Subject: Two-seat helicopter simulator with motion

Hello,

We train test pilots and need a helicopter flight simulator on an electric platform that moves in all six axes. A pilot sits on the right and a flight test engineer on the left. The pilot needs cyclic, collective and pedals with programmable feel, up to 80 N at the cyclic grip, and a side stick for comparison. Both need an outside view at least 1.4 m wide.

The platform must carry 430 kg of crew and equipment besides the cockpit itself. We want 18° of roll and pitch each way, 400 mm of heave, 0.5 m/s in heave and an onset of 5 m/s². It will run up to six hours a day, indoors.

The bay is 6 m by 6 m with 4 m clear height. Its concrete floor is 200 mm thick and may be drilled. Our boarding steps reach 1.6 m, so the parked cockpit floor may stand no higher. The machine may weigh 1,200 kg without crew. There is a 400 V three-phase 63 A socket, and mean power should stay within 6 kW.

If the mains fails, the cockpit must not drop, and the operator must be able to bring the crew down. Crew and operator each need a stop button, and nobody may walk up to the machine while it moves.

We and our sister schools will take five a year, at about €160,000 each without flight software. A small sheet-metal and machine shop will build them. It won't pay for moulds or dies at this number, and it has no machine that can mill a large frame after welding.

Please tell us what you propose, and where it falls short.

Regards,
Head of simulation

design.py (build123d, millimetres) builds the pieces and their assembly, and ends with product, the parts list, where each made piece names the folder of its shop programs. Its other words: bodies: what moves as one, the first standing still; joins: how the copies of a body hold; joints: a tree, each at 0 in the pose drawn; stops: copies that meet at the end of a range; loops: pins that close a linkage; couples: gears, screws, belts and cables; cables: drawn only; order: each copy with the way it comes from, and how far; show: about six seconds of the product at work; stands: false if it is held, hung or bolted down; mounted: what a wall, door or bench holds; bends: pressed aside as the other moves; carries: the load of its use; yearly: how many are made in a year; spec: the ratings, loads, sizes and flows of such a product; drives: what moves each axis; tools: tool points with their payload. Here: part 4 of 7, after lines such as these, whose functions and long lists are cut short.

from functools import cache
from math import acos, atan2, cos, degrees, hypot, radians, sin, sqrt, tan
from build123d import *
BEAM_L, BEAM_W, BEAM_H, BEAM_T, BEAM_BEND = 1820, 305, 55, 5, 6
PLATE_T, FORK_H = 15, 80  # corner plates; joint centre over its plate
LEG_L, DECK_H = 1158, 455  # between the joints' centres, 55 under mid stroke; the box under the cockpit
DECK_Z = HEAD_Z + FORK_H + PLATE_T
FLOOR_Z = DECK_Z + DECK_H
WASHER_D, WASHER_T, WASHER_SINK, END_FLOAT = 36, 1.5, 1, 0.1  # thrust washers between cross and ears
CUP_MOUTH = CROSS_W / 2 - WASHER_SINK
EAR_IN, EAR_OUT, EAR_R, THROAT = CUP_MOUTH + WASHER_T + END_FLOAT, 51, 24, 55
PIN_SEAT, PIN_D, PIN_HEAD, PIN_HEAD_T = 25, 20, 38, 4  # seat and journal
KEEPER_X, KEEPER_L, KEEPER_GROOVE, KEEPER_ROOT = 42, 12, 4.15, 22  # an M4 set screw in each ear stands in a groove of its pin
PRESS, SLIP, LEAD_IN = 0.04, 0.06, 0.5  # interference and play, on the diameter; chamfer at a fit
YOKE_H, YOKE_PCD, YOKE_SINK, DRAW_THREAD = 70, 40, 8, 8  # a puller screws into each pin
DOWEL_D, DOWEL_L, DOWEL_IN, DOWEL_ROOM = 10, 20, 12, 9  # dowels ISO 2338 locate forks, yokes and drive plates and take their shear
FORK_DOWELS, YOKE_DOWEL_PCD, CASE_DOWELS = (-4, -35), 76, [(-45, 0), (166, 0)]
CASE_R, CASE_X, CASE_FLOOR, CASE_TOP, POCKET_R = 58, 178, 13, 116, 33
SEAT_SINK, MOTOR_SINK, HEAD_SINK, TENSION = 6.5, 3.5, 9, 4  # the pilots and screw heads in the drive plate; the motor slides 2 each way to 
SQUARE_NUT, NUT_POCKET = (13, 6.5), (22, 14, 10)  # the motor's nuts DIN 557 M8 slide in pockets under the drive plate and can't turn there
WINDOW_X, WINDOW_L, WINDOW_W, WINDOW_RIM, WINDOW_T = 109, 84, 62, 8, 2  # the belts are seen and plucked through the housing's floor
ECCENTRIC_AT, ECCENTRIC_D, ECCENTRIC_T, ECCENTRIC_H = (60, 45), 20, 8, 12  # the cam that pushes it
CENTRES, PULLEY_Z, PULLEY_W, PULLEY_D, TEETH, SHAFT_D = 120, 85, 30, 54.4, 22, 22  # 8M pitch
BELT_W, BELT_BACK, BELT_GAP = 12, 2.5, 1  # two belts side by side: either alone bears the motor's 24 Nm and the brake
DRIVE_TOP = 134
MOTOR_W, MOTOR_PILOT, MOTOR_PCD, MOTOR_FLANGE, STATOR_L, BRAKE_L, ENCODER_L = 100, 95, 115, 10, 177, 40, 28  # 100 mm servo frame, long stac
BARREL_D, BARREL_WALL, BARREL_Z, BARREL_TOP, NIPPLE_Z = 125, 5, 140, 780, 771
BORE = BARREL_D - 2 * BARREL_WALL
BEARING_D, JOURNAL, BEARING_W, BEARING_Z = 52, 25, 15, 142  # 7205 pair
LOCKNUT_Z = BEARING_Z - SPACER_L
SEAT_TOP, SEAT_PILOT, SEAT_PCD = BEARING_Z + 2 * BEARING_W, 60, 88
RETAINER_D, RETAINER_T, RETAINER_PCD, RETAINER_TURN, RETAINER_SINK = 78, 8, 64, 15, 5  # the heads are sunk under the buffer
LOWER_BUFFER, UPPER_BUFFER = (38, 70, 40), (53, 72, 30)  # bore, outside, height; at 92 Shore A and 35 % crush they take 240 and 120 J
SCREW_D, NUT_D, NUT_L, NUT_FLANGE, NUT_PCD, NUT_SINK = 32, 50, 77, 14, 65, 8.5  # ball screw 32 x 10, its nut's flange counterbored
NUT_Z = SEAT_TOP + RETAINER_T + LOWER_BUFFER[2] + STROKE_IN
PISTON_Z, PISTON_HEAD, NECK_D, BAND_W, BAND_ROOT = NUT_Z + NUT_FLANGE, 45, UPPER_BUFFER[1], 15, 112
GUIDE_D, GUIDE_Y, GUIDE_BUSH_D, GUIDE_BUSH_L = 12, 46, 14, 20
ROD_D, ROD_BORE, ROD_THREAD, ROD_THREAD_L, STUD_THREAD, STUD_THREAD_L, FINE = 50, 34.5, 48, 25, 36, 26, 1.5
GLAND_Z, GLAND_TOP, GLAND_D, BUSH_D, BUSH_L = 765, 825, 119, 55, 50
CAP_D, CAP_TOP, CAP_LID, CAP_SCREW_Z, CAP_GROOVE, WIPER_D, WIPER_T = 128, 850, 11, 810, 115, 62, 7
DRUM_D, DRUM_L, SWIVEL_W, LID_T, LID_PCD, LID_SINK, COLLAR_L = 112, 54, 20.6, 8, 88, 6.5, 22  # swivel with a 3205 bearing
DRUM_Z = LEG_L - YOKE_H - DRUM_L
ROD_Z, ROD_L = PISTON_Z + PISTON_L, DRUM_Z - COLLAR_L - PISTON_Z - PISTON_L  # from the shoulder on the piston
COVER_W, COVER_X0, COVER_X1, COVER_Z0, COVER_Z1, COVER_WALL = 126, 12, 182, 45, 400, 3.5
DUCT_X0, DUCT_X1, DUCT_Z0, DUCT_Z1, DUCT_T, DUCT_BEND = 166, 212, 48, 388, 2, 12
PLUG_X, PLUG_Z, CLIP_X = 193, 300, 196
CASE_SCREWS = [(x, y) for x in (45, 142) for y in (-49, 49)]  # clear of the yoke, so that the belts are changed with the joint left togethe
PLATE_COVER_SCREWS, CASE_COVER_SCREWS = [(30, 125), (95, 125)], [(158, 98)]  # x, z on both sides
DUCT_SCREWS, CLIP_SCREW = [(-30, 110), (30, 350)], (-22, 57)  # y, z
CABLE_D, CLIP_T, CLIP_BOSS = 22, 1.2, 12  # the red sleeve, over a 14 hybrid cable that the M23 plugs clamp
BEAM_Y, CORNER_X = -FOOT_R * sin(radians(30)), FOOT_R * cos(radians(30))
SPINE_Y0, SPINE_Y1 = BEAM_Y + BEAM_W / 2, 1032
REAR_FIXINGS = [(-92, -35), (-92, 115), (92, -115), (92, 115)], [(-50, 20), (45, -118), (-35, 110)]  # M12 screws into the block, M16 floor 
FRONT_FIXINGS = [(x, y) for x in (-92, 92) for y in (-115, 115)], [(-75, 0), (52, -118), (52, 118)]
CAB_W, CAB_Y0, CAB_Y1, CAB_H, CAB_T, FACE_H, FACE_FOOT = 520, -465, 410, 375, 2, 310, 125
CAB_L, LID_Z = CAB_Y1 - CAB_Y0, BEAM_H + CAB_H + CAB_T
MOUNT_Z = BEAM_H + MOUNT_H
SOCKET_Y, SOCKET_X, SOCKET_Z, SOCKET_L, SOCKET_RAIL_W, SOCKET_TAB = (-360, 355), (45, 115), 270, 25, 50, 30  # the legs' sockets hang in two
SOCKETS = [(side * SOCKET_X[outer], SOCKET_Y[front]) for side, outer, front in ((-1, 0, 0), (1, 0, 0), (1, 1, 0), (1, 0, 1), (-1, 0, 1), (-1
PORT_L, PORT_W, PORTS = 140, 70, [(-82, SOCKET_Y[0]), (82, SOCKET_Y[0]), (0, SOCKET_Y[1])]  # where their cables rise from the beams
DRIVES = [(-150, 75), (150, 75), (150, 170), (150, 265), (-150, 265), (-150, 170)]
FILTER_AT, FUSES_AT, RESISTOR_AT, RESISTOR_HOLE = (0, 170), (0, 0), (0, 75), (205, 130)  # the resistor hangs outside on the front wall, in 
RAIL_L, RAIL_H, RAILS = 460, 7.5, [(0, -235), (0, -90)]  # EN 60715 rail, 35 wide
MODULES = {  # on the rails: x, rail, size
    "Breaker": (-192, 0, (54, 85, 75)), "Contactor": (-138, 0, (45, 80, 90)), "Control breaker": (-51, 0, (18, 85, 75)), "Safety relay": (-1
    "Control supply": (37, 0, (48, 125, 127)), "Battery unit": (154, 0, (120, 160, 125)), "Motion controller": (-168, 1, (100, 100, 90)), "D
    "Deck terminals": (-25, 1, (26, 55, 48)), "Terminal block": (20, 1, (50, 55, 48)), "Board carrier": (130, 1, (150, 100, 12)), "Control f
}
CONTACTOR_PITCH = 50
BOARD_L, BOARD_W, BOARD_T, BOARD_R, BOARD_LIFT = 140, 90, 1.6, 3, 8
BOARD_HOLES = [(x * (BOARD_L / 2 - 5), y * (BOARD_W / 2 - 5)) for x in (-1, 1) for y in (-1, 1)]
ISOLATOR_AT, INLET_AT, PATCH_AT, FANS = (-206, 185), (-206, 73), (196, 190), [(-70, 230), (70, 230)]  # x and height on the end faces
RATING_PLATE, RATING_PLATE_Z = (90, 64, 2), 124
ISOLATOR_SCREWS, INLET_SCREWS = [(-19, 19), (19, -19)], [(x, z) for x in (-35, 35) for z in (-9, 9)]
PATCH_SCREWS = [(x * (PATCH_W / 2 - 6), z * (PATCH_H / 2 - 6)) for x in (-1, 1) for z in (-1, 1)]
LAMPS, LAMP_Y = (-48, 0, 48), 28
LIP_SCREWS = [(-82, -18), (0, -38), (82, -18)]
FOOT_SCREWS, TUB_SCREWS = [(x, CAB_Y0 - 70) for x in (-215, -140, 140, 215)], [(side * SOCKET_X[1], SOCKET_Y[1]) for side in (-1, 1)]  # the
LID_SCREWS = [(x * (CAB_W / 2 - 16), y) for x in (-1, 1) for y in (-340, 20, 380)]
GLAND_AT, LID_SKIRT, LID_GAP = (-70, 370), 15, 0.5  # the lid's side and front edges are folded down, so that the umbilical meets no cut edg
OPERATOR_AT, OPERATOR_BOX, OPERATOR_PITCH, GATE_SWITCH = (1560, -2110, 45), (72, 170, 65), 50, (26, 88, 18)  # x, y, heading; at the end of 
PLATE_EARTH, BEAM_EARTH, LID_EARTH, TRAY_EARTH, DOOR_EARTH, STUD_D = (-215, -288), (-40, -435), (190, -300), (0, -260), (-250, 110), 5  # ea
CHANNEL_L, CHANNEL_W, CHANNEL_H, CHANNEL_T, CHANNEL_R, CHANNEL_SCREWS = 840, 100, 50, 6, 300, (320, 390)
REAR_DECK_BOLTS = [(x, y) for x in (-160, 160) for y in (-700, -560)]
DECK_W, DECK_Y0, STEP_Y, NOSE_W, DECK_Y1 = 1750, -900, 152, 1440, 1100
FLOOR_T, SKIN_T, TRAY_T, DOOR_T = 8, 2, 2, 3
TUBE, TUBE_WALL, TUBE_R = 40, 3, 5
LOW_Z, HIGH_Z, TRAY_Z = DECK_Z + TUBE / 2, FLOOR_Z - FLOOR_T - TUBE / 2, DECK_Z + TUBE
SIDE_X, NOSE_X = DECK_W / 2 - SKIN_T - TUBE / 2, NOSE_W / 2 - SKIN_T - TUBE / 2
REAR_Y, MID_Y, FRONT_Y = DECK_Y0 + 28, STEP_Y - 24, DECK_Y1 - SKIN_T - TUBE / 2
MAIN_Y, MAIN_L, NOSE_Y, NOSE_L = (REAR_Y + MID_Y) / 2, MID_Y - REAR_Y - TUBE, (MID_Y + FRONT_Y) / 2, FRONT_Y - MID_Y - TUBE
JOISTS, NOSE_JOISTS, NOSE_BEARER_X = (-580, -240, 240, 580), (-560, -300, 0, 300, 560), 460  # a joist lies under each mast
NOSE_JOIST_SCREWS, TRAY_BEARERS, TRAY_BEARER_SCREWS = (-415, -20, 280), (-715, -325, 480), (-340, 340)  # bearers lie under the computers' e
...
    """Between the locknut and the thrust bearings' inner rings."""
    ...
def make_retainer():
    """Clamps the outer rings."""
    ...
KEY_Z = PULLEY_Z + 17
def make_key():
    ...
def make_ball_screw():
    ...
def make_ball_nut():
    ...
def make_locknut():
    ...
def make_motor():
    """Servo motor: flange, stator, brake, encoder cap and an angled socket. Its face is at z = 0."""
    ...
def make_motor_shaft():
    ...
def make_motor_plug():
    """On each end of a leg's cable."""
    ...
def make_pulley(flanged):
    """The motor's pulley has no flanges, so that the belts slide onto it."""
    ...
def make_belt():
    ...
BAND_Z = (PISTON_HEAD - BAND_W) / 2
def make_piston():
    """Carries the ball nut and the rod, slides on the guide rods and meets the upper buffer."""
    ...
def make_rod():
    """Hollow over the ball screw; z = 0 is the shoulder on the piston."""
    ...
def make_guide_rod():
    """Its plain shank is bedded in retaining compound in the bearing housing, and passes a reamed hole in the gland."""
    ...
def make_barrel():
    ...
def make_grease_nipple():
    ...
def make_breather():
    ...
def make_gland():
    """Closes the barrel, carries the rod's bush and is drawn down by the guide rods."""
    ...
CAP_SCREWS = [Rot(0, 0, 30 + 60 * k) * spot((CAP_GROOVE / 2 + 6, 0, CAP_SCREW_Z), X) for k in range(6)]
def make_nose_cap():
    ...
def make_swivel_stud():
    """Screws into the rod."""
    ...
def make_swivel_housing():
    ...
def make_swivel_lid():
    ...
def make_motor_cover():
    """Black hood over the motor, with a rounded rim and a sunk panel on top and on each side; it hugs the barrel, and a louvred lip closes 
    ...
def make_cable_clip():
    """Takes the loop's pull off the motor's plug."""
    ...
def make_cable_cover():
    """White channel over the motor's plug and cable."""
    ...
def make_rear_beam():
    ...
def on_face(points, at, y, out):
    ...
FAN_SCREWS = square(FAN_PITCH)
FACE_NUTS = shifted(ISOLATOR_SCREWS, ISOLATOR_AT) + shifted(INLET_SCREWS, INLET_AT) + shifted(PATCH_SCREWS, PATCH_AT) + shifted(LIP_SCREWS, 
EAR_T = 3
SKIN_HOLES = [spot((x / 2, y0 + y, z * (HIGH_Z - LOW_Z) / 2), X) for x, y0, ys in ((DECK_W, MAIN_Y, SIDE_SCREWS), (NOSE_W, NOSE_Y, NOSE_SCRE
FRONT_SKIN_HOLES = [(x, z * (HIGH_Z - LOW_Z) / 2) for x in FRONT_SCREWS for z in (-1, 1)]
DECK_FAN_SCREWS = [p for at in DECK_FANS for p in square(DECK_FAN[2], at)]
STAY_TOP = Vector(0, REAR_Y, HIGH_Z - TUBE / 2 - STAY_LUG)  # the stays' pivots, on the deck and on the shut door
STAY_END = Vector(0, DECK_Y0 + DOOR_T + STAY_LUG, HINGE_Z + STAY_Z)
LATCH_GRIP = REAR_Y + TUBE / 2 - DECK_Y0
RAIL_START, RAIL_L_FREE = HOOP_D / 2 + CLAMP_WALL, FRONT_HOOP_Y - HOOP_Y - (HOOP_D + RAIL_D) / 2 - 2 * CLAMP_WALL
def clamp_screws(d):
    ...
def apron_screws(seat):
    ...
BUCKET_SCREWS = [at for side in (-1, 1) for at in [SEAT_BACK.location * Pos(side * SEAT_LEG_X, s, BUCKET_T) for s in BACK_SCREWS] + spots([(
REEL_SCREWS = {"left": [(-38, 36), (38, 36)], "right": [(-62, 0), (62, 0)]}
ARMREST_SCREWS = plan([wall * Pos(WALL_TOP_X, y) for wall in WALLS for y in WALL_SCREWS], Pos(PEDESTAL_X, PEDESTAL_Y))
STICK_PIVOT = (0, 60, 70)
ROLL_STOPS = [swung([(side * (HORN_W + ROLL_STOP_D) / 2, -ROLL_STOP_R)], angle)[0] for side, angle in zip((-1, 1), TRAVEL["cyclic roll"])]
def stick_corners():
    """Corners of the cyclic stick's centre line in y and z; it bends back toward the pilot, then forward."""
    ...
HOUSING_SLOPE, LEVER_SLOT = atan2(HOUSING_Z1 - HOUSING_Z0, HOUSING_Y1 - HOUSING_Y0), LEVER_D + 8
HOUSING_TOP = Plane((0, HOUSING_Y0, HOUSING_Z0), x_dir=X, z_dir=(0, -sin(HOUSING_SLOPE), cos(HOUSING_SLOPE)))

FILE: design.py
@cache
def make_housing_band():
    """Rear, sloping top and front of the collective's housing, with the lever's slot; a finger has 25 at each of its ends."""
    t = SKIN_T
    line = [(HOUSING_Y0 - HOUSING_FOOT, t / 2), (HOUSING_Y0, t / 2), (HOUSING_Y0, HOUSING_Z0), (HOUSING_Y1, HOUSING_Z1), (HOUSING_Y1, t / 2), (HOUSING_Y1 + HOUSING_FOOT, t / 2)]
    with BuildPart() as part:
        extrude(folded(Plane.YZ, line, t, t), HOUSING_W / 2 - t, both=True)
        slot = [(COLLECTIVE_AT[0] + OUTPUT_L - HUB_BACK - HOUSING_X, 0)]
        pierce(oblong(HOUSING_TOP, LEVER_SLOT, 120, 8, shifted(slot, (0, 238))), 2 * t)
        pierce(oblong(Plane.XZ.offset(-HOUSING_Y1), LEVER_SLOT, 120, 8, shifted(slot, (0, 168))), 2 * t)
        holes(spots(shifted(HOUSING_SCREWS, (-HOUSING_X, 0)), t), CLEAR[5], t)
        holes([spot((HOUSING_HOLE_AT[0] - HOUSING_X, HOUSING_Y0 - t / 2, HOUSING_HOLE_AT[1]), -Y)], HOUSING_HOLE, t)
    return part.part


@cache
def make_housing_side():
    t = SKIN_T
    with BuildPart() as part:
        extrude(outline(Plane.XY, [(HOUSING_Y0 - t / 2, 0), (HOUSING_Y1 + t / 2, 0), (HOUSING_Y1 + t / 2, HOUSING_Z1 + 1.4), (HOUSING_Y0 - t / 2, HOUSING_Z0 + 0.7)], corners={2: 2 * t, 3: 2 * t}), t)
    return part.part


# ================================================================ standard parts
CAP_HEAD = {3: (5.5, 2.5), 4: (7, 3), 5: (8.5, 4), 6: (10, 5), 8: (13, 6), 12: (18, 10)}  # head and key
BUTTON_HEAD = {4: (7.6, 2.2, 2.5), 5: (9.5, 2.75, 3), 6: (10.5, 3.3, 4), 10: (17.5, 5.5, 6)}
NUT = {5: (8, 4.7), 10: (16, 8.4), 16: (24, 14.8)}


def hexagon(z, across, height, mode=Mode.ADD):
    with BuildSketch(Plane.XY.offset(z)) as sketch:
        RegularPolygon(across / 2, 6, major_radius=False)
    extrude(sketch.sketch, height, mode=mode)

@cache
def make_standard(name):
    """A screw, nut, stud, dowel or rivet by its standard's name."""
    kind, size = name.split()
    d, length = [float(v) for v in (size.lstrip("M") + "x0").split("x")[:2]]
    with BuildPart() as part:
        if kind == "ISO4762":
            head, key = CAP_HEAD[d]
            turned([(0, -length), (d, -length), (d, 0), (head, 0), (head, d), (0, d)])
            hexagon(d, key, -0.55 * d, Mode.SUBTRACT)
        elif kind == "ISO7380":
            head, high, key = BUTTON_HEAD[d]
            turned([(0, -length), (d, -length), (d, 0), (head, 0), (head * 0.9, high * 0.4), (head * 0.42, high), (0, high)])
            hexagon(high, key, -0.6 * high, Mode.SUBTRACT)
        elif kind == "ISO10642":
            turned([(0, -length), (d, -length), (d, (d - SINK_D) / 2), (SINK_D, 0), (0, 0)])
            hexagon(0, 3, -2, Mode.SUBTRACT)
        elif kind == "ISO4026":
            Cylinder(d / 2, length, align=DOWN)
            hexagon(0, d / 2, -2, Mode.SUBTRACT)
        elif kind == "TAPPING":
            turned([(0, -length), (d, -length), (d, 0), (8, 0), (8, 1.6), (5, 3), (0, 3)])
        elif kind == "ISO4032":
            hexagon(0, *NUT[d])
            holes([Pos(0, 0, NUT[d][1])], d, NUT[d][1])
        elif kind == "ISO7040":
            across, high = NUT[d]
            hexagon(0, across, high)
            Cylinder(0.47 * across, high + 0.3 * d, align=UP)
            holes([Pos(0, 0, high + d)], d, high + d)
        elif kind == "CLINCH":
            shank, body = CLINCH[d]
            turned([(d, -0.9), (shank, -0.9), (shank, 0), (body, 0), (body, 2), (d, 2)])
        elif kind == "STUD":
            Cylinder(d / 2, length, align=UP)
        elif kind == "ISO2338":
            turned([(0, 0), (0.8 * d, 0), (d, 0.1 * d), (d, length - 0.1 * d), (0.8 * d, length), (0, length)])
        elif kind == "ISO7089":
            turned([(4.3, 0), (9, 0), (9, 0.8), (4.3, 0.8)])
        elif kind == "ROD":
            Cylinder(d / 2, length, align=DOWN)
        elif kind == "RIVET":
            turned([(0, 2.4), (4, 1.8), (7, 0), (d, 0), (d, -length), (7, -length), (4, -length - 1.8), (0, -length - 2.4)])
    return part.part


@cache
def make_ring(bore, outside, width):
    """Bearing ring, bush, band, buffer or seal, standing on z = 0."""
    with BuildPart() as part:
        turned([(bore, 0), (outside, 0), (outside, width), (bore, width)])
    return part.part


@cache
def make_panel_nut(d, across, height):
    with BuildPart() as part:
        hexagon(0, across, height)
        holes([Pos(0, 0, height)], d, height)
    return part.part


@cache
def make_grommet(d, thick):
    rim = d + 5
    with BuildPart() as part:
        turned([(d - 7, 3), (rim - 2, 3), (rim, 0), (d, 0), (d, -thick), (rim - 2, -thick), (d - 1, -thick - 3), (d - 7, -thick - 3)])
    return part.part


@cache
def make_rivet_nut():
    """Drawn before it is set, without its bulge and its shallow countersunk head."""
    with BuildPart() as part:
        turned([(5.4, 0), (RIVET_NUT_D + PRESS, 0), (RIVET_NUT_D + PRESS, -RIVET_NUT_L), (5, -RIVET_NUT_L), (5, -5), (5.4, -5)])
    return part.part


@cache
def make_cable_gland():
    with BuildPart() as part:
        turned([(15, -10), (25, -10), (25, 0), (32, 0), (32, 7), (28, 7), (28, 24), (20, 30), (15, 30)])
    return part.part


# ================================================================ where the copies stand
def on(frames, *places):
    return [frame * at for frame in frames for at in places]


def frame(origin, x, z):
    return Plane(Vector(origin), x_dir=Vector(x), z_dir=Vector(z)).location


def lift(z):
    return Pos(0, 0, z)


def behind(thick):
    return spot((0, 0, -thick), -Z)


def arch(x, y, z):
    """A tube that starts at this point and rises toward the middle at 45 deg."""
    inward = -1 if x > 0 else 1
    return frame((x, y, z), (inward, 0, 1), (-inward, 0, 1))


JOINTS = FEET + HEADS
SIDES = (-1, 1)
CAB, CORNERS = lift(BEAM_H), [LEFT_CORNER, RIGHT_CORNER, FRONT_CORNER]
FACE_Y = CAB_Y0 - CAB_T
FACING_BACK, FACING_FRONT = Rot(90, 0, 0), Rot(-90, 0, 0) * Rot(0, 0, 180)  # x across, y up, z toward the rear or the front
ISOLATOR, INLET, PATCH = (CAB * Pos(x, FACE_Y, z) * FACING_BACK for x, z in (ISOLATOR_AT, INLET_AT, PATCH_AT))
CORNER_BOLTS, ANCHORS = (plan([corner * Pos(*p) for corner, points in zip(CORNERS, (rear, rear, front)) for p in points]) for rear, front in zip(REAR_FIXINGS, FRONT_FIXINGS))
SWIVELS, YOKE_TURN = on(HEADS, Rot(0, 180, 0) * lift(DRUM_Z - LEG_L)), Rot(0, 0, 90) * Rot(180, 0, 0)
AXES = [Pos(), Pos(CENTRES, 0, 0)]  # of ball screw and motor
GUIDES = [Pos(*at) for at in GUIDE_HOLES]
ALONG_Y = [Rot(0, 0, -90 * side) for side in SIDES]  # turn a tube's +y wall outward
PANEL, SCREENS = DECK * Pos(0, PANEL_Y, 0) * FACING_BACK, [DECK * Pos(side * SCREEN_X, PANEL_Y, SCREEN_Z) * FACING_BACK for side in SIDES]
DISPLAY_FACES = on([DECK * at for at in DISPLAYS], lift(DISPLAY_Z) * FACING_BACK)
CREW = [DECK * seat for seat in SEATS]
REELS = {side: seat * SEAT_REAR.location * Pos(0, APRONS[side][3], 4) for seat, side in zip(CREW, ("left", "right"))}
LOADERS = on([DECK], COLLECTIVE, ROLL_AXIS, PITCH_AXIS * lift(HUB_BACK - OUTPUT_L), PEDALS)
HUBS = [LOADERS[0] * lift(OUTPUT_L) * Rot(0, 0, LEVER_RISE - 90), LOADERS[2] * lift(OUTPUT_L)]
LEVERS = on(HUBS, frame((0, HUB_R, -HUB_BACK), X, Y))
STICK_FOOT = Pos(LEVERS[1].position)
(STICK_Y, STICK_Z), STICK_LEAN = stick_corners()[0][-1], stick_corners()[1]
PEDESTAL_BACK = DECK * Pos(PEDESTAL_X, PEDESTAL_Y0 + SKIN_T, 0) * FACING_BACK
PEDESTAL_FRONT = DECK * Pos(PEDESTAL_X, PEDESTAL_Y0 + PEDESTAL_L - SKIN_T, 0) * FACING_FRONT
SIDE_STICK = DECK * Pos(PEDESTAL_X, PEDESTAL_Y0 + PEDESTAL_L - SKIN_T + STICK_PLATE_T, SIDE_STICK_Z)
LATCHES = [Pos(side * LATCH_X, DECK_Y0, LATCH_Z) * FACING_BACK for side in SIDES]
HOOP_CLAMPS = [DECK * frame((side * HOOP_X, HOOP_Y, RAIL_Z), X, -Y) for side in SIDES]
POST_CLAMPS = [DECK * frame((side * HOOP_X, FRONT_HOOP_Y, RAIL_Z), X, Y) for side in SIDES]
SADDLE = DECK * SPINE * Pos(SADDLE_S, 0, MAST / 2 + SADDLE_H)
MODULE_AT = {name: Pos(x, RAILS[rail][1], MOUNT_Z + RAIL_H) for name, (x, rail, _) in MODULES.items()}
BOARD = MODULE_AT["Board carrier"] * lift(MODULES["Board carrier"][2][2] + BOARD_LIFT)
LAMP_AT = [Pos(x, CAB_Y0 + LAMP_Y, BEAM_H + FACE_H + 2 * CAB_T) for x in LAMPS]
SOCKET_AT, FRONT_WALL = spots(SOCKETS, SOCKET_Z), CAB * Pos(0, CAB_Y1 + CAB_T, 0) * FACING_FRONT
OPERATOR = Pos(*OPERATOR_AT[:2]) * Rot(0, 0, OPERATOR_AT[2])
FRONT_SKIN = Pos(0, DECK_Y1 - SKIN_T, (LOW_Z + HIGH_Z) / 2) * FACING_FRONT
GLANDS = [Pos(*GLAND_AT, LID_Z), spot((*UMBILICAL_AT, TRAY_Z), -Z)]
STAYS = [frame(STAY_TOP + X * side * STAY_X, X, STAY_END - STAY_TOP) for side in SIDES]
STAY_TOPS = [frame(STAY_TOP + (side * STAY_X, 0, STAY_LUG), X, -Z) for side in SIDES]
STAY_ENDS = [frame(STAY_END + (side * STAY_X, -STAY_LUG, 0), X, Y) for side in SIDES]
EARTHS = {  # the sheet that a stud is pressed into: the face under its lug, and how far the stud's head lies behind it
    "Mounting plate": (Pos(*PLATE_EARTH, MOUNT_Z), CAB_T), "Rear beam": (frame((*BEAM_EARTH, BEAM_H + CAB_T), Y, Z), BEAM_T + CAB_T),
    "Cabinet lid": (frame((*LID_EARTH, BEAM_H + CAB_H), X, -Z), CAB_T), "Rear tray": (frame((*TRAY_EARTH, TRAY_Z + TRAY_T), -X, Z), TRAY_T),
}
EARTH_SEATS = [at for at, _ in EARTHS.values()] + [frame((DOOR_EARTH[0], DECK_Y0 + DOOR_T, DECK_Z + DOOR_EARTH[1]), X, Y)]
POSTS = [(x, y) for x in (-SIDE_X, -160, 160, SIDE_X) for y in (REAR_Y, MID_Y)] + [(side * x, y) for side in SIDES for x, y in ((NOSE_X, FRONT_Y), (NOSE_X, MID_Y))]

PLACES = {
    # universal joints: six at the feet, then six under the deck
    "Fork": JOINTS,
    "Fork screw": on(JOINTS, *on(FORK_HOLES, lift(PLATE_T))),
    "Fork dowel": on(JOINTS, *on(FORK_PINS, lift(-DOWEL_IN))),
    "Cross": JOINTS,
    "Needle cup": on(JOINTS, *[spot(way * CUP_MOUTH, way) for way in (X, -X, Y, -Y)]),
    "Thrust washer": on(JOINTS, *[spot(way * CUP_MOUTH, way) for way in (X, -X, Y, -Y)]),
    "Pin": on(JOINTS, *[spot(way * EAR_OUT, way) for way in (X, -X, Y, -Y)]),
    "Pin keeper": on(on(JOINTS, Pos(), YOKE_TURN), *on(KEEPERS, lift(KEEPER_ROOT / 2 + KEEPER_L - EAR_R))),
    "Yoke": on(JOINTS, YOKE_TURN),
    "Yoke screw": on(on(JOINTS, YOKE_TURN), *spots(YOKE_SCREWS, -THROAT - YOKE_SINK)),
    "Yoke dowel": on(on(JOINTS, YOKE_TURN), *spots(YOKE_DOWELS, DOWEL_IN - YOKE_H, -Z)),
    # legs
    "Belt housing": LEGS,
    "Belt housing screw": on(LEGS, *spots(CASE_SCREWS, YOKE_H + 10, -Z)),
    "Belt window": on(LEGS, lift(YOKE_H - WINDOW_T)),
    "Belt window screw": on(LEGS, *spots(WINDOW_SCREWS, YOKE_H - WINDOW_T, -Z)),
    "Housing dowel": on(LEGS, *spots(CASE_DOWELS, CASE_TOP - DOWEL_IN)),
    "Breather": on(LEGS, BREATHER_SEAT),
    "Drive plate": LEGS,
    "Drive plate screw": on(LEGS, *spots(circle(SEAT_PCD), CASE_TOP + HEAD_SINK, -Z)),
    "Motor": on(LEGS, AXES[1] * lift(DRIVE_TOP)),
    "Motor shaft": on(LEGS, AXES[1] * lift(DRIVE_TOP)),
    "Motor screw": on(LEGS, *spots(MOTOR_SCREWS, DRIVE_TOP + MOTOR_FLANGE)),
    "Motor nut": on(LEGS, *spots(MOTOR_SCREWS, CASE_TOP + NUT_POCKET[2], -Z)),
    "Motor plug": on(LEGS, spot((PLUG_X, 0, PLUG_Z), -Z)) + on(SOCKET_AT, behind(SOCKET_L)),
    "Eccentric": on(LEGS, Pos(*ECCENTRIC_AT, DRIVE_TOP)),
    "Eccentric screw": on(LEGS, Pos(*ECCENTRIC_AT, DRIVE_TOP + ECCENTRIC_H)),
    "Key": on(LEGS, *on(AXES, lift(KEY_Z))),
    "Screw pulley": on(LEGS, lift(PULLEY_Z)),
    "Motor pulley": on(LEGS, AXES[1] * lift(PULLEY_Z)),
    "Pulley screw": on(LEGS, *on(AXES, spot((SHAFT_D / 2 + 2.5 + 8, 0, KEY_Z), X))),
    "Belt": on(LEGS, *[lift(PULLEY_Z + (PULLEY_W + side * (BELT_W + BELT_GAP)) / 2) for side in (1, -1)]),
    "Bearing housing": LEGS,
    "Thrust outer ring": on(LEGS, lift(BEARING_Z), lift(BEARING_Z + BEARING_W)),
    "Thrust inner ring": on(LEGS, lift(BEARING_Z), lift(BEARING_Z + BEARING_W)),
    "Retainer": on(LEGS, lift(SEAT_TOP)),
    "Retainer screw": on(LEGS, *spots(RETAINER_SCREWS, SEAT_TOP + RETAINER_T - RETAINER_SINK)),
    "Lower buffer": on(LEGS, lift(SEAT_TOP + RETAINER_T)),
    "Ball screw": LEGS,
    "Bearing spacer": on(LEGS, lift(LOCKNUT_Z)),
    "Locknut": on(LEGS, spot((0, 0, LOCKNUT_Z), -Z)) + on(SWIVELS, lift(SWIVEL_W)),
    "Ball nut": on(LEGS, lift(NUT_Z)),
    "Ball nut screw": on(LEGS, *spots(NUT_SCREWS, NUT_Z + NUT_SINK, -Z)),
    "Piston": on(LEGS, lift(PISTON_Z)),
    "Guide band": on(LEGS, lift(PISTON_Z + BAND_Z)),
    "Guide bush": on(LEGS, *on(GUIDES, lift(PISTON_Z))),
    "Rod": on(LEGS, lift(ROD_Z)),
    "Guide rod": on(LEGS, *on(GUIDES, lift(SEAT_TOP))),
    "Guide rod nut": on(LEGS, *on(GUIDES, lift(GLAND_TOP))),
    "Barrel": on(LEGS, lift(BARREL_Z)),
    "Grease nipple": on(LEGS, spot((BARREL_D / 2, 0, NIPPLE_Z), X)),
    "Gland": LEGS,
    "Rod bush": on(LEGS, lift(GLAND_TOP - BUSH_L)),
    "Upper buffer": on(LEGS, lift(GLAND_Z - UPPER_BUFFER[2])),
    "Nose cap": LEGS,
    "Wiper": on(LEGS, lift(CAP_TOP - WIPER_T)),
    "Nose cap screw": on(LEGS, *CAP_SCREWS),
    "Swivel stud": SWIVELS,
    "Swivel lid": SWIVELS,
    "Swivel inner ring": SWIVELS,
    "Swivel outer ring": SWIVELS,
    "Swivel housing": SWIVELS,
    "Swivel lid screw": on(SWIVELS, *spots(circle(LID_PCD), DRUM_L - LID_SINK)),
    "Motor cover": LEGS,
    "Motor cover screw": on(LEGS, *cover_screws(PLATE_COVER_SCREWS + CASE_COVER_SCREWS, COVER_W / 2)),
    "Cable clip": LEGS,
    "Cable clip screw": on(LEGS, spot((COVER_X1 + 2 * CLIP_T, *CLIP_SCREW), X)),
    "Cable cover": LEGS,
    "Cable cover screw": on(LEGS, *[spot((DUCT_X1, y, z), X) for y, z in DUCT_SCREWS]),
    # base
    "Rear beam": [Pos(0, BEAM_Y, 0)],
    "Spine beam": [Pos()],
    "Beam end": [frame((side * (BEAM_L / 2 - BEAM_T), BEAM_Y, 0), Y * side, X * side) for side in SIDES] + [frame((0, SPINE_Y1 - BEAM_T, 0), -X, Y)],
    "Slot edging": [Pos(x, BEAM_Y + y, BEAM_H) for x, y in REAR_SLOTS] + [Pos(*at, BEAM_H) * Rot(0, 0, 90) for at in FRONT_SLOTS],
    "Rear anchor block": on([lift((BEAM_H - BEAM_T) / 2)], *CORNERS[:2]),
    "Front anchor block": [lift((BEAM_H - BEAM_T) / 2) * FRONT_CORNER],
    "Rear corner plate": on([lift(BEAM_H + PLATE_T / 2)], *CORNERS[:2]),
    "Front corner plate": [lift(BEAM_H + PLATE_T / 2) * FRONT_CORNER],
    "Corner screw": spots(CORNER_BOLTS, BEAM_H + PLATE_T),
    "Anchor stud": spots(ANCHORS, 90),  # chemical anchors; the 125 that lie in the floor are left out
    "Anchor nut": spots(ANCHORS, BEAM_H + PLATE_T),
    # cabinet
    "Cabinet tub": [CAB],
    "Cabinet face": [CAB],
    "Cabinet end": [CAB * Pos(0, CAB_Y1, 0) * FACING_FRONT],
    "Mounting plate": [CAB],
    "Cabinet screw": spots(FOOT_SCREWS + TUB_SCREWS, BEAM_H + CAB_T),
    "Cabinet lid": [lift(BEAM_H + CAB_H)],
    "Lid screw": spots(LID_SCREWS, LID_Z),
    "Umbilical clip": on([lift(LID_Z)], *COIL_SEATS),
    "Umbilical screw": spots(COIL_SCREWS, LID_Z + 2 * CLIP_T),
    "Umbilical nut": spots(COIL_SCREWS, LID_Z - CAB_T, -Z),
    "Lamp shelf": [lift(BEAM_H + FACE_H)],
    "Lamp shelf screw": on([CAB], *on_face(LIP_SCREWS, (0, FACE_H), FACE_Y - CAB_T, -Y)),
    "White lamp": LAMP_AT[0:1],
    "Green lamp": LAMP_AT[1:2],
    "Cabinet stop button": LAMP_AT[2:3],
    "Isolator": [ISOLATOR],
    "Isolator knob": [ISOLATOR],
    "Mains inlet": [INLET],
    "Rating plate": [CAB * Pos(INLET_AT[0], FACE_Y, RATING_PLATE_Z) * FACING_BACK],
    "Patch panel": [PATCH],
    "Face screw": on([ISOLATOR], *spots(ISOLATOR_SCREWS, 4)) + on([INLET], *spots(INLET_SCREWS, 4)) + on([PATCH], *spots(PATCH_SCREWS, 3)),
    "Face nut": on([CAB], *on_face(FACE_NUTS, (0, 0), CAB_Y0, Y)),
    "Fan": [CAB * Pos(x, CAB_Y1, z) * FACING_FRONT for x, z in FANS],
    "Fan screw": on([CAB], *[screw for at in FANS for screw in on_face(FAN_SCREWS, at, CAB_Y1 + CAB_T, Y)]),
    "Socket rail": [Pos(0, SOCKET_Y[0], SOCKET_Z), Pos(0, SOCKET_Y[1], SOCKET_Z) * Rot(0, 0, 180)],
    "Port edging": [Pos(*at, BEAM_H + CAB_T) for at in PORTS],
    "Motor socket": SOCKET_AT,
    "Servo drive": [Pos(x, y, MOUNT_Z) for x, y in DRIVES],
    "Mains filter": [Pos(*FILTER_AT, MOUNT_Z) * Rot(0, 0, 90)],
    "Drive fuses": [Pos(*FUSES_AT, MOUNT_Z)],
    "Braking resistor": [FRONT_WALL * Pos(*RESISTOR_AT)],
    "Resistor screw": on([FRONT_WALL], *spots(RESISTOR_SCREWS, EAR_T)),
    "Resistor nut": on([FRONT_WALL], *spots(RESISTOR_SCREWS, -CAB_T, -Z)),
    "Resistor grommet": [FRONT_WALL * Pos(*RESISTOR_HOLE)],
    "Operator box": [OPERATOR],
    "Operator stop button": [OPERATOR * Pos(0, -OPERATOR_PITCH, OPERATOR_BOX[2])],
    "Gate switch": [OPERATOR * Pos(-110, 40, 0)],
    "Unit screw": spots(MOUNT_SCREWS, MOUNT_Z + EAR_T) + spots(REAR_UNIT_SCREWS + NOSE_UNIT_SCREWS, TRAY_Z + TRAY_T + EAR_T) + spots(SPEAKER_SCREWS, FLOOR_Z + EAR_T),
    "Clinch nut": spots(LID_SCREWS, BEAM_H + CAB_H - CAB_T, -Z) + spots(MOUNT_SCREWS + RAIL_SCREWS, MOUNT_Z - CAB_T, -Z) + spots(REAR_UNIT_SCREWS + NOSE_UNIT_SCREWS, TRAY_Z, -Z),
    "Earth stud": [at * lift(-thick) for at, thick in EARTHS.values()],
    "Earth lock washer": EARTH_SEATS,
    "Earth lug": on(EARTH_SEATS, lift(0.6)),
    "Earth nut": on(EARTH_SEATS, lift(1.6)),
    "DIN rail": [Pos(x, y, MOUNT_Z) for x, y in RAILS],
    "Rail screw": spots(RAIL_SCREWS, MOUNT_Z + 1),
    **{name: [at] for name, at in MODULE_AT.items()},
    "Contactor": on([MODULE_AT["Contactor"]], Pos(), Pos(CONTACTOR_PITCH, 0, 0)),
    "Brake board": [BOARD],
    "Board screw": on([BOARD], *spots(BOARD_HOLES, BOARD_T)),
    "Cable gland": GLANDS,
    "Gland nut": on(GLANDS, behind(CAB_T)) + on(SOCKET_AT, lift(CAB_T)),
    "Lamp nut": on(LAMP_AT, behind(CAB_T)) + [PANEL * Pos(*STOP_AT) * behind(PANEL_T)],
    # upper frame and deck
    "Rear head plate": [lift(DECK_Z - PLATE_T / 2) * HEAD_CORNERS[0]],
    "Side head plate": on([lift(DECK_Z - PLATE_T / 2)], HEAD_CORNERS[1], Rot(0, 180, 0) * HEAD_CORNERS[1]),
    "Frame channel": CHANNELS,
    "Channel screw": on(CHANNELS, *spots(CHANNEL_HOLES, -CHANNEL_T, -Z)),
    "Deck bolt": spots(REAR_DECK_BOLTS + [(side * x, y) for side in SIDES for x, y in SIDE_DECK_BOLTS[2:]], TRAY_Z + TRAY_T) + spots([(side * x, y) for side in SIDES for x, y in SIDE_DECK_BOLTS[:2]], TRAY_Z),
    "Cross tube": [Pos(0, REAR_Y, LOW_Z) * Rot(180, 0, 0), Pos(0, REAR_Y, HIGH_Z), Pos(0, MID_Y, HIGH_Z)],
    "Crush sleeve": spots(REAR_DECK_BOLTS + [(side * x, y) for side in SIDES for x, y in SIDE_DECK_BOLTS], DECK_Z),
    "Main bearer": [Pos(0, MID_Y, LOW_Z)],
    "Front tube": [Pos(0, FRONT_Y, z) for z in (LOW_Z, HIGH_Z)],
    "Side tube": [Pos(side * SIDE_X, MAIN_Y, z) * turn for z in (LOW_Z, HIGH_Z) for side, turn in zip(SIDES, ALONG_Y)],
    "Nose tube": [Pos(side * NOSE_X, NOSE_Y, z) * turn for z in (LOW_Z, HIGH_Z) for side, turn in zip(SIDES, ALONG_Y)],
    "Rear bearer": [Pos(x, MAIN_Y, LOW_Z) * ALONG_Y[0] for x, _ in REAR_DECK_BOLTS[::2]],
    "Nose bearer": [Pos(side * NOSE_BEARER_X, NOSE_Y, LOW_Z) * ALONG_Y[0] for side in SIDES],
    "Joist": [Pos(x, MAIN_Y, HIGH_Z) * ALONG_Y[0] for x in JOISTS],
    "Nose joist": [Pos(x, NOSE_Y, HIGH_Z) * ALONG_Y[0] for x in NOSE_JOISTS],
    "Rear tray bearer": [Pos(x, MAIN_Y, LOW_Z) * ALONG_Y[0] for x in TRAY_BEARERS],
    "Nose tray bearer": [Pos(0, NOSE_Y, LOW_Z) * ALONG_Y[0]],
    "Deck post": [Pos(x, y, (LOW_Z + HIGH_Z) / 2) * Rot(0, 90, 0) for x, y in POSTS],
    "Rear tray": [lift(TRAY_Z)],
    "Nose tray": [lift(TRAY_Z)],
    "Tray screw": spots(TRAY_SCREWS + NOSE_TRAY_SCREWS, TRAY_Z + TRAY_T),
    "Computer": [Pos(x, y, TRAY_Z + TRAY_T) for x, y in PCS],
    "Power distributor": [Pos(*PDU_AT, TRAY_Z + TRAY_T)],
    "Loader supply": [Pos(*SUPPLY_AT, TRAY_Z + TRAY_T)],
    "Loader hub": [Pos(*HUB_AT, TRAY_Z + TRAY_T)],
    "Main floor": [DECK],
    "Nose floor": [DECK],
    "Floor screw": spots(FLOOR_SCREWS + NOSE_FLOOR_SCREWS, FLOOR_Z),
    "Side skin": on([lift((LOW_Z + HIGH_Z) / 2)], Rot(0, 180, 0), Pos()),
    "Front skin": [FRONT_SKIN],
    "Deck fan": on([FRONT_SKIN], *spots(DECK_FANS)),
    "Deck fan screw": on([FRONT_SKIN], *spots(DECK_FAN_SCREWS, SKIN_T)),
    "Rear door": [Pos(0, DECK_Y0, DECK_Z) * FACING_BACK],
    "Door leaf": [Pos(0, HINGE_Y, HINGE_Z)],

    "Door buffer": [spot((x, REAR_Y - TUBE / 2, HIGH_Z), -Y) for x in DOOR_BUFFERS],
    "Deck leaf": [Pos(0, HINGE_Y, HINGE_Z)],
    "Hinge rivet": [spot((x, DECK_Y0, RIVET_Z), -Y) for x in RIVETS],
    "Hinge screw": spots([(x, REAR_Y) for x in CROSS_SCREWS], DECK_Z - LEAF_T, -Z),
    "Latch body": LATCHES,
    "Latch nut": on(LATCHES, behind(DOOR_T)),
    "Latch wing": LATCHES,
    "Latch cam": LATCHES,
    "Cam washer": on(LATCHES, behind(LATCH_GRIP + 4)),
    "Cam screw": on(LATCHES, behind(LATCH_GRIP + 4.8)),
    "Door stud": [spot((x, DECK_Y0, DECK_Z + z), Y) for x, z in DOOR_STUDS],
    "Stay bracket": STAY_TOPS + STAY_ENDS,
    "Stay tube": STAYS,
    "Stay rod": STAYS,
    "Stay screw": on(STAY_TOPS, *[Pos(x, 0, STAY_FOOT) for x in STAY_SCREWS]),
    "Stay nut": on(STAY_ENDS, *[Pos(x, 0, STAY_FOOT) for x in STAY_SCREWS]),
    # hoops, rails and roof
    "Hoop foot": [DECK * Pos(*at) for at in HOOP_FEET],
    "Hoop screw": spots(HOOP_SCREWS, FLOOR_Z + HOOP_FOOT_T),
    "Hoop post": [DECK * frame((side * HOOP_X, HOOP_Y, HOOP_FOOT_T), Z, X * side) for side in SIDES],
    "Hoop shoulder": [DECK * arch(side * HOOP_X, HOOP_Y, SHOULDER_Z) for side in SIDES],
    "Hoop top": [DECK * Pos(-HOOP_FLAT, HOOP_Y, HOOP_Z)],
    "Front post": [DECK * frame((-HOOP_X, FRONT_HOOP_Y, HOOP_FOOT_T), Z, -X)],
    "Rail post": [DECK * frame((HOOP_X, FRONT_HOOP_Y, HOOP_FOOT_T), Z, X)],
    "Front shoulder": [DECK * arch(-HOOP_X, FRONT_HOOP_Y, FRONT_POST_Z)],
    "Front bar": [DECK * Pos(-BAR_FLAT, FRONT_HOOP_Y, BAR_Z)],
    "Tube plug": [DECK * spot((BAR_END, FRONT_HOOP_Y, BAR_Z), X), DECK * Pos(HOOP_X, FRONT_HOOP_Y, FRONT_POST_Z)],
    "Side rail": [DECK * frame((side * HOOP_X, HOOP_Y + RAIL_START, RAIL_Z), Y, Z) for side in SIDES],
    "Hoop clamp": HOOP_CLAMPS,
    "Post clamp": POST_CLAMPS,
    "Spine saddle": [SADDLE],
    "Hoop clamp strap": [*HOOP_CLAMPS, SADDLE],
    "Post clamp strap": POST_CLAMPS,
    "Clamp screw": on([*HOOP_CLAMPS, SADDLE], *spots(clamp_screws(HOOP_D), 8.5)) + on(POST_CLAMPS, *spots(clamp_screws(RAIL_D), 8.5)),
    "Saddle screw": [SADDLE * spot((0, 0, -SADDLE_H - MAST_WALL), -Z)],
    "Headset hook": [DECK * Pos(x, HOOP_Y, HOOP_Z) for x in HOOKS],
    "Mast foot": on([DECK], *MAST_FEET),
    "Mast screw": spots(MAST_SCREWS, FLOOR_Z + MAST_FOOT_T),
    "Centre post": [DECK * frame((0, POST_Y, MAST_FOOT_T), Z, Y)],
    "Roof spine": [DECK * SPINE],
    "Roof panel": [DECK * SPINE * Pos(ROOF_S, 0, MAST / 2)],
    "Roof screw": on([DECK * SPINE], *spots([(ROOF_S + s, 0) for s in ROOF_SCREWS], MAST / 2 + ROOF_T)),
    "Camera": [DECK * SPINE * frame((CAMERA_S, -MAST / 2, 0), X, -Y)],
    # console and displays
    "Console hood": [DECK],
    "Instrument panel": [PANEL],
    "Console back": [DECK * Pos(0, CONSOLE_BACK - BACK_T, 0) * FACING_BACK],
    "Console screw": [DECK * spot((x, CONSOLE_BACK + MAST_WALL, z), Y) for x, z in CONSOLE_SCREWS],
    "Screen case": SCREENS,
    "Screen glass": on(SCREENS, lift(3)),
    "Screen screw": on(SCREENS, *spots(SCREEN_SCREWS, 5)),
    "Screen nut": on(SCREENS, *spots(SCREEN_SCREWS, -PANEL_T, -Z)),
    "Panel button": on([PANEL], *spots(SWITCHES)),
    "Button nut": on([PANEL], *spots(SWITCHES, -PANEL_T, -Z)),
    "Crew stop button": [PANEL * Pos(*STOP_AT)],
    "Loudspeaker": [DECK * Pos(*SPEAKER_AT)],
    "Intercom": [DECK * Pos(-65, SPEAKER_AT[1] - SPEAKER_SIZE[1] / 2 + 16, SPEAKER_SIZE[2])],
    "Display mast": on([DECK * at for at in MASTS], frame((0, 0, MAST_FOOT_T), Z, Y)),
    "Display plate": on(DISPLAY_FACES, lift(-DISPLAY_T)),
    "Display rail": [DECK * lift(MAST_TOP)],
    "Display case": DISPLAY_FACES,
    "Display glass": on(DISPLAY_FACES, lift(-2)),
    "Display screw": on(DISPLAY_FACES, *spots(square(VESA), -DISPLAY_T - VESA_T, -Z)),
    "Kick panel": [DECK * Pos(0, KICK_Y, 0)],
    "Grommet": spots(FLOOR_CABLE_HOLES + BUCKLE_HOLES + CONSOLE_CABLE_HOLES + DISPLAY_CABLE_HOLES, FLOOR_Z),
    "Tie down track": [DECK * Pos(*TIE_DOWN_AT)],
    "Tie down screw": spots(shifted(TIE_DOWN_SCREWS, TIE_DOWN_AT), FLOOR_Z + TIE_DOWN[2]),
    "Step plate": [DECK * Pos(side * 700, -160, 0) for side in SIDES],
    "Centre plate": [DECK * Pos(-90, -298, 0)],
    "Heel plate": [DECK * Pos(-290, 105, 0)],
    # seats: the engineer's on the left, the pilot's on the right
    "Engineer seat leg": [CREW[0] * Pos(side * SEAT_LEG_X, 0, 0) for side in SIDES],
    "Pilot seat leg": [CREW[1] * Pos(side * SEAT_LEG_X, 0, 0) for side in SIDES],
    "Seat heel": CREW[:1],
    "Seat track": on(CREW, *TRACKS),
    "Seat leg screw": on(CREW, *on(TRACKS, *spots([(0, y) for y in LEG_SCREWS], 10, -Z))),
    "Seat riser": on(on(CREW[:1], *TRACKS), *[Pos(0, y, -RISER[2]) for y in TRACK_SCREWS]),
    "Riser screw": spots(SEAT_SCREWS[0], FLOOR_Z + RISER[2] + TRACK_H),
    "Track screw": spots(SEAT_SCREWS[1], FLOOR_Z + TRACK_H),
    "Seat bar": on(CREW, Pos(0, *TOP_BAR)),
    "Seat bucket": CREW,
    "Bucket screw": on(CREW, *BUCKET_SCREWS),
    "Engineer seat apron": [CREW[0] * SEAT_REAR.location],
    "Pilot seat apron": [CREW[1] * SEAT_REAR.location],
    "Apron screw": [at for seat, side in zip(CREW, ("left", "right")) for at in on([seat * SEAT_REAR.location], *spots(apron_screws(side), 4))],
    "Twin reel": [REELS["left"]],
    "Harness reel": [REELS["right"]],
    "Reel screw": [reel * at for side, reel in REELS.items() for at in spots(REEL_SCREWS[side], EAR_T)],
    "Reel nut": [reel * at for side, reel in REELS.items() for at in spots(REEL_SCREWS[side], -4, -Z)],
    "Lap belt": CREW,
    "Lap belt screw": on(CREW, *[spot((side * (LAP_BAR_L / 2 + WEBBING_T), *LAP_AT), X * side) for side in SIDES]),
    "Lap bar": on(CREW, Pos(0, *LAP_AT)),
    "Lap bar screw": on(CREW, *spots([(side * SEAT_LEG_X, LAP_AT[0]) for side in SIDES], LAP_AT[1] - LAP_BAR_D / 2 - 6, -Z)),
    "Engineer harness": CREW[:1],
    "Pilot harness": CREW[1:],
    "Harness tongue": on(CREW, Pos(0, BUCKLE_Y, TONGUE_Z)),
    "Back cushion": on(CREW, SEAT_BACK.location * Pos(0, BACK_CUSHION[0], BUCKET_T)),
    "Seat cushion": on(CREW, Pos(0, PAN_CUSHION[0], PAN_Z + BUCKET_T)),
    "Tan back pad": [CREW[0] * SEAT_BACK.location * Pos(0, 215, -3)],
    "Grey back pad": [CREW[1] * SEAT_BACK.location * Pos(0, 215, -3)],
    "Headrest": on(CREW, Pos(0, HEADREST_Y, BACK_TOP[1])),
    "Headrest screw": on(CREW, *[spot((side * SEAT_LEG_X, HEADREST_Y - HEADREST_POST / 2 - 16, HEADREST_SCREW[2]), -Y) for side in SIDES]),
    "Seat handle": on(CREW, *[frame((side * (SEAT_LEG_X + SEAT_LEG_T / 2), *HANDLE_AT), Y * side, X * side) for side in SIDES]),
    # controls
    "Pedestal wall": on([DECK], *WALLS),
    "Pedestal back": [PEDESTAL_BACK],
    "Pedestal front": [PEDESTAL_FRONT],
    "Pedestal screw": on([PEDESTAL_BACK * lift(SKIN_T), PEDESTAL_FRONT * lift(STICK_PLATE_T)], *spots(END_SCREWS)),
    "Pedestal nut": on(on([DECK], *WALLS), *[spot((x - PEDESTAL_W / 2, side * (PEDESTAL_L / 2 - 2 * SKIN_T), z), -Y * side) for x, z in END_SCREWS[3:] for side in SIDES]),
    "Armrest": [DECK * Pos(PEDESTAL_X, PEDESTAL_Y, PEDESTAL_H)],
    "Armrest screw": spots(shifted(ARMREST_SCREWS, (PEDESTAL_X, PEDESTAL_Y)), FLOOR_Z + PEDESTAL_H - SKIN_T, -Z),
    "Side stick base": [SIDE_STICK],
    "Side stick grip": [SIDE_STICK * Pos(*STICK_PIVOT)],
    "Side stick screw": [SIDE_STICK * spot((x, -STICK_PLATE_T, z), -Y) for x, z in SIDE_STICK_SCREWS],
    "Foot screw": spots(PEDESTAL_SCREWS + HOUSING_SCREWS + KICK_PLAN, FLOOR_Z + SKIN_T),
    "Loader": LOADERS,
    "Loader output": [HUBS[0] * lift(-OUTPUT_L), *LOADERS[1:]],
    "Loader screw": on(LOADERS[:3], *spots(circle(LOADER_PCD), BRACKET_T)),
    "Pedal loader screw": on(LOADERS[3:], *spots(circle(LOADER_PCD), FLOOR_T)),
    "Output screw": on([HUBS[0] * lift(HUB_T), LOADERS[1] * lift(OUTPUT_L + BRACKET_T), HUBS[1] * lift(HUB_T), LOADERS[3] * lift(OUTPUT_L + BRACKET_T)], *spots(OUTPUT_SCREWS)),
    "Collective bracket": LOADERS[:1],
    "Cyclic bracket": LOADERS[1:2],
    "Bracket screw": on([DECK], *BRACKET_BOLTS),
    "Gimbal": [LOADERS[2] * Rot(0, 0, 90)],
    "Lever hub": on(HUBS, Pos(0, HUB_R, HUB_T) * Rot(180, 0, 0)),
    "Collective lever": LEVERS[:1],
    "Lever sleeve": [LEVERS[0] * lift(LEVER_SLEEVE_AT)],
    "Cyclic stick": [STICK_FOOT],
    "Stick boot": [DECK * Pos(*CYCLIC_AT[:2])],
    "Grip": [LEVERS[0] * lift(LEVER_L - GRIP_L + 20), STICK_FOOT * Pos(0, STICK_Y, STICK_Z) * Rot(STICK_LEAN, 0, 0) * lift(20 - GRIP_L)],
    "Pedal bar": [LOADERS[3] * lift(OUTPUT_L)],
    "Pedal stop": [DECK * Pos(*PEDALS_AT)],
    "Pedal stop screw": spots(shifted(PEDAL_STOP_SCREWS, PEDALS_AT), FLOOR_Z + PEDAL_STOP_T),
    "Roll stop": on(LOADERS[1:2], *spots(ROLL_STOPS)),
    "Housing band": [DECK * Pos(HOUSING_X, 0, 0)],
    "Housing grommet": [DECK * spot((HOUSING_HOLE_AT[0], HOUSING_Y0 - SKIN_T / 2, HOUSING_HOLE_AT[1]), -Y)],
    "Housing side": [DECK * frame((HOUSING_X + x, 0, 0), Y, X) for x in (-HOUSING_W / 2, HOUSING_W / 2 - SKIN_T)],
}
PLACES["Skin screw"] = on(PLACES["Side skin"], *SKIN_HOLES) + on(PLACES["Front skin"], *spots(FRONT_SKIN_HOLES, SKIN_T))
RIVETED = {"Floor screw": FLOOR_T, "Tray screw": TRAY_T, "Skin screw": SKIN_T, "Hinge screw": LEAF_T, "Stay screw": STAY_FOOT, "Roof screw": ROOF_T, "Camera": 0}  # and what they clamp to a tube
PLACES["Rivet nut"] = [at * lift(-thick) for name, thick in RIVETED.items() for at in PLACES[name]]

STANDARD = {  # the machine shakes: screws, and the threads of rod and swivel stud, are set with medium threadlocker
    "Fork screw": "ISO4762 M12x30", "Yoke screw": "ISO4762 M8x20", "Belt housing screw": "ISO4762 M8x50", "Drive plate screw": "ISO4762 M8x25", "Motor screw": "ISO4762 M8x25",
    "Pulley screw": "ISO4026 M5x8", "Retainer screw": "ISO4762 M5x16", "Ball nut screw": "ISO4762 M8x25", "Guide rod nut": "ISO7040 M10", "Nose cap screw": "ISO4026 M4x6",
    "Swivel lid screw": "ISO4762 M6x55", "Motor cover screw": "ISO7380 M5x12", "Cable cover screw": "TAPPING 4.2x13", "Corner screw": "ISO4762 M12x45", "Anchor stud": "ROD M16x90",
    "Anchor nut": "ISO4032 M16", "Cabinet screw": "ISO7380 M5x8", "Lid screw": "ISO7380 M5x10", "Lamp shelf screw": "ISO7380 M4x8", "Face screw": "ISO7380 M4x10",
    "Fan screw": "ISO7380 M4x12", "Unit screw": "ISO4762 M5x10", "Rail screw": "ISO7380 M5x8", "Board screw": "ISO4762 M3x8", "Channel screw": "ISO4762 M12x20",
    "Deck bolt": "ISO4762 M12x55", "Tray screw": "ISO7380 M5x16", "Floor screw": "ISO10642 M5x20", "Skin screw": "ISO7380 M5x16", "Hinge rivet": "RIVET 4x4.5",
    "Hinge screw": "ISO7380 M5x16", "Hoop screw": "ISO4762 M8x16", "Clamp screw": "ISO4762 M6x20", "Saddle screw": "ISO4762 M8x12", "Mast screw": "ISO4762 M8x16",
    "Roof screw": "ISO7380 M5x16", "Console screw": "ISO4762 M6x10", "Screen screw": "ISO7380 M4x10", "Display screw": "ISO4762 M6x16", "Seat leg screw": "ISO4762 M8x25",
    "Riser screw": "ISO4762 M8x75", "Track screw": "ISO4762 M8x30", "Bucket screw": "ISO7380 M6x12", "Apron screw": "ISO7380 M5x12", "Reel screw": "ISO7380 M5x10",
    "Pedestal screw": "ISO7380 M4x10", "Armrest screw": "ISO4762 M5x12", "Side stick screw": "ISO4762 M5x14", "Foot screw": "ISO7380 M5x10", "Loader screw": "ISO4762 M5x16",
    "Pedal loader screw": "ISO10642 M5x16", "Output screw": "ISO4762 M6x20", "Bracket screw": "ISO4762 M6x16", "Cam screw": "ISO7380 M4x10",
    "Cable clip screw": "TAPPING 4.2x13", "Tie down screw": "ISO7380 M5x10", "Clinch nut": "CLINCH M5", "Reel nut": "CLINCH M5", "Face nut": "CLINCH M4",
    "Screen nut": "CLINCH M4", "Pedestal nut": "CLINCH M4", "Earth stud": "STUD M5x16", "Earth nut": "ISO7040 M5", "Door stud": "STUD M5x16", "Stay nut": "ISO7040 M5",
    "Stay screw": "ISO7380 M5x16", "Lap belt screw": "ISO7380 M10x20", "Cam washer": "ISO7089 M4", "Pin keeper": "ISO4026 M4x12", "Eccentric screw": "ISO4762 M6x25",
    **dict.fromkeys(("Fork dowel", "Yoke dowel", "Housing dowel"), f"ISO2338 {DOWEL_D}x{DOWEL_L}"), "Roll stop": f"ISO2338 {ROLL_STOP_D}x24", "Pedal stop screw": "ISO4762 M8x25",
    "Headrest screw": "ISO4026 M5x16", "Resistor screw": "ISO4762 M5x10", "Resistor nut": "CLINCH M5", "Belt window screw": "ISO7380 M4x8", "Lap bar screw": "ISO4026 M6x6",
    "Umbilical screw": "ISO7380 M5x10", "Umbilical nut": "CLINCH M5", "Deck fan screw": "ISO7380 M5x12",
}


def standard(name):
    return [at * make_standard(STANDARD[name]) for at in PLACES[name]]


def copies(name, piece):
    return [at * piece for at in PLACES[name]]


if __name__ == "__main__":
    assembly = Compound(children=[
        *copies("Fork", make_fork()),  # Fork
        *standard("Fork screw"),  # Fork screw
        *standard("Fork dowel"),  # Fork dowel
        *copies("Cross", make_cross()),  # Cross
        *copies("Needle cup", make_needle_cup()),  # Needle cup
        *copies("Thrust washer", make_ring(PIN_D + 0.2, WASHER_D - 0.1, WASHER_T)),  # Thrust washer
        *copies("Pin", make_pin()),  # Pin
        *standard("Pin keeper"),  # Pin keeper
        *copies("Yoke", make_yoke()),  # Yoke
        *standard("Yoke screw"),  # Yoke screw
        *standard("Yoke dowel"),  # Yoke dowel
        *copies("Belt housing", make_belt_housing()),  # Belt housing
        *standard("Belt housing screw"),  # Belt housing screw
        *copies("Belt window", make_belt_window()),  # Belt window
        *standard("Belt window screw"),  # Belt window screw
        *standard("Housing dowel"),  # Housing dowel
        *copies("Breather", make_breather()),  # Breather
        *copies("Drive plate", make_drive_plate()),  # Drive plate
        *standard("Drive plate screw"),  # Drive plate screw
        *copies("Motor", make_motor()),  # Motor
        *copies("Motor shaft", make_motor_shaft()),  # Motor shaft
        *standard("Motor screw"),  # Motor screw
        *copies("Motor nut", make_motor_nut()),  # Motor nut
        *copies("Motor plug", make_motor_plug()),  # Motor plug
        *copies("Eccentric", make_eccentric()),  # Eccentric
        *standard("Eccentric screw"),  # Eccentric screw
        *copies("Key", make_key()),  # Key
        *copies("Screw pulley", make_pulley(True)),  # Screw pulley
        *copies("Motor pulley", make_pulley(False)),  # Motor pulley
        *standard("Pulley screw"),  # Pulley screw
        *copies("Belt", make_belt()),  # Belt
        *copies("Bearing housing", make_bearing_housing()),  # Bearing housing
        *copies("Thrust outer ring", make_ring(38.6, BEARING_D, BEARING_W)),  # Thrust outer ring
        *copies("Thrust inner ring", make_ring(JOURNAL, 38.5, BEARING_W)),  # Thrust inner ring
        *copies("Retainer", make_retainer()),  # Retainer
        *standard("Retainer screw"),  # Retainer screw
        *copies("Lower buffer", make_ring(*LOWER_BUFFER)),  # Lower buffer
        *copies("Ball screw", make_ball_screw()),  # Ball screw
        *copies("Bearing spacer", make_bearing_spacer()),  # Bearing spacer
        *copies("Locknut", make_locknut()),  # Locknut
        *copies("Ball nut", make_ball_nut()),  # Ball nut
        *standard("Ball nut screw"),  # Ball nut screw
        *copies("Piston", make_piston()),  # Piston
        *copies("Guide band", make_ring(BAND_ROOT, BORE - 0.1, BAND_W)),  # Guide band
        *copies("Guide bush", make_ring(GUIDE_D + 0.08, GUIDE_BUSH_D + PRESS, GUIDE_BUSH_L)),  # Guide bush
        *copies("Rod", make_rod()),  # Rod
        *copies("Guide rod", make_guide_rod()),  # Guide rod
        *standard("Guide rod nut"),  # Guide rod nut
        *copies("Barrel", make_barrel()),  # Barrel
        *copies("Grease nipple", make_grease_nipple()),  # Grease nipple
        *copies("Gland", make_gland()),  # Gland
        *copies("Rod bush", make_ring(ROD_D + 0.05, BUSH_D + PRESS, BUSH_L)),  # Rod bush
        *copies("Upper buffer", make_ring(*UPPER_BUFFER)),  # Upper buffer
        *copies("Nose cap", make_nose_cap()),  # Nose cap
        *copies("Wiper", make_ring(ROD_D - 0.04, WIPER_D + PRESS, WIPER_T)),  # Wiper
        *standard("Nose cap screw"),  # Nose cap screw
        *copies("Swivel stud", make_swivel_stud()),  # Swivel stud
        *copies("Swivel lid", make_swivel_lid()),  # Swivel lid
        *copies("Swivel inner ring", make_ring(JOURNAL, 38.5, SWIVEL_W)),  # Swivel inner ring
        *copies("Swivel outer ring", make_ring(38.6, BEARING_D, SWIVEL_W)),  # Swivel outer ring
        *copies("Swivel housing", make_swivel_housing()),  # Swivel housing
        *standard("Swivel lid screw"),  # Swivel lid screw
        *copies("Motor cover", make_motor_cover()),  # Motor cover
        *standard("Motor cover screw"),  # Motor cover screw
        *copies("Cable clip", make_cable_clip()),  # Cable clip
        *standard("Cable clip screw"),  # Cable clip screw
        *copies("Cable cover", make_cable_cover()),  # Cable cover
        *standard("Cable cover screw"),  # Cable cover screw
        *copies("Rear beam", make_rear_beam()),  # Rear beam
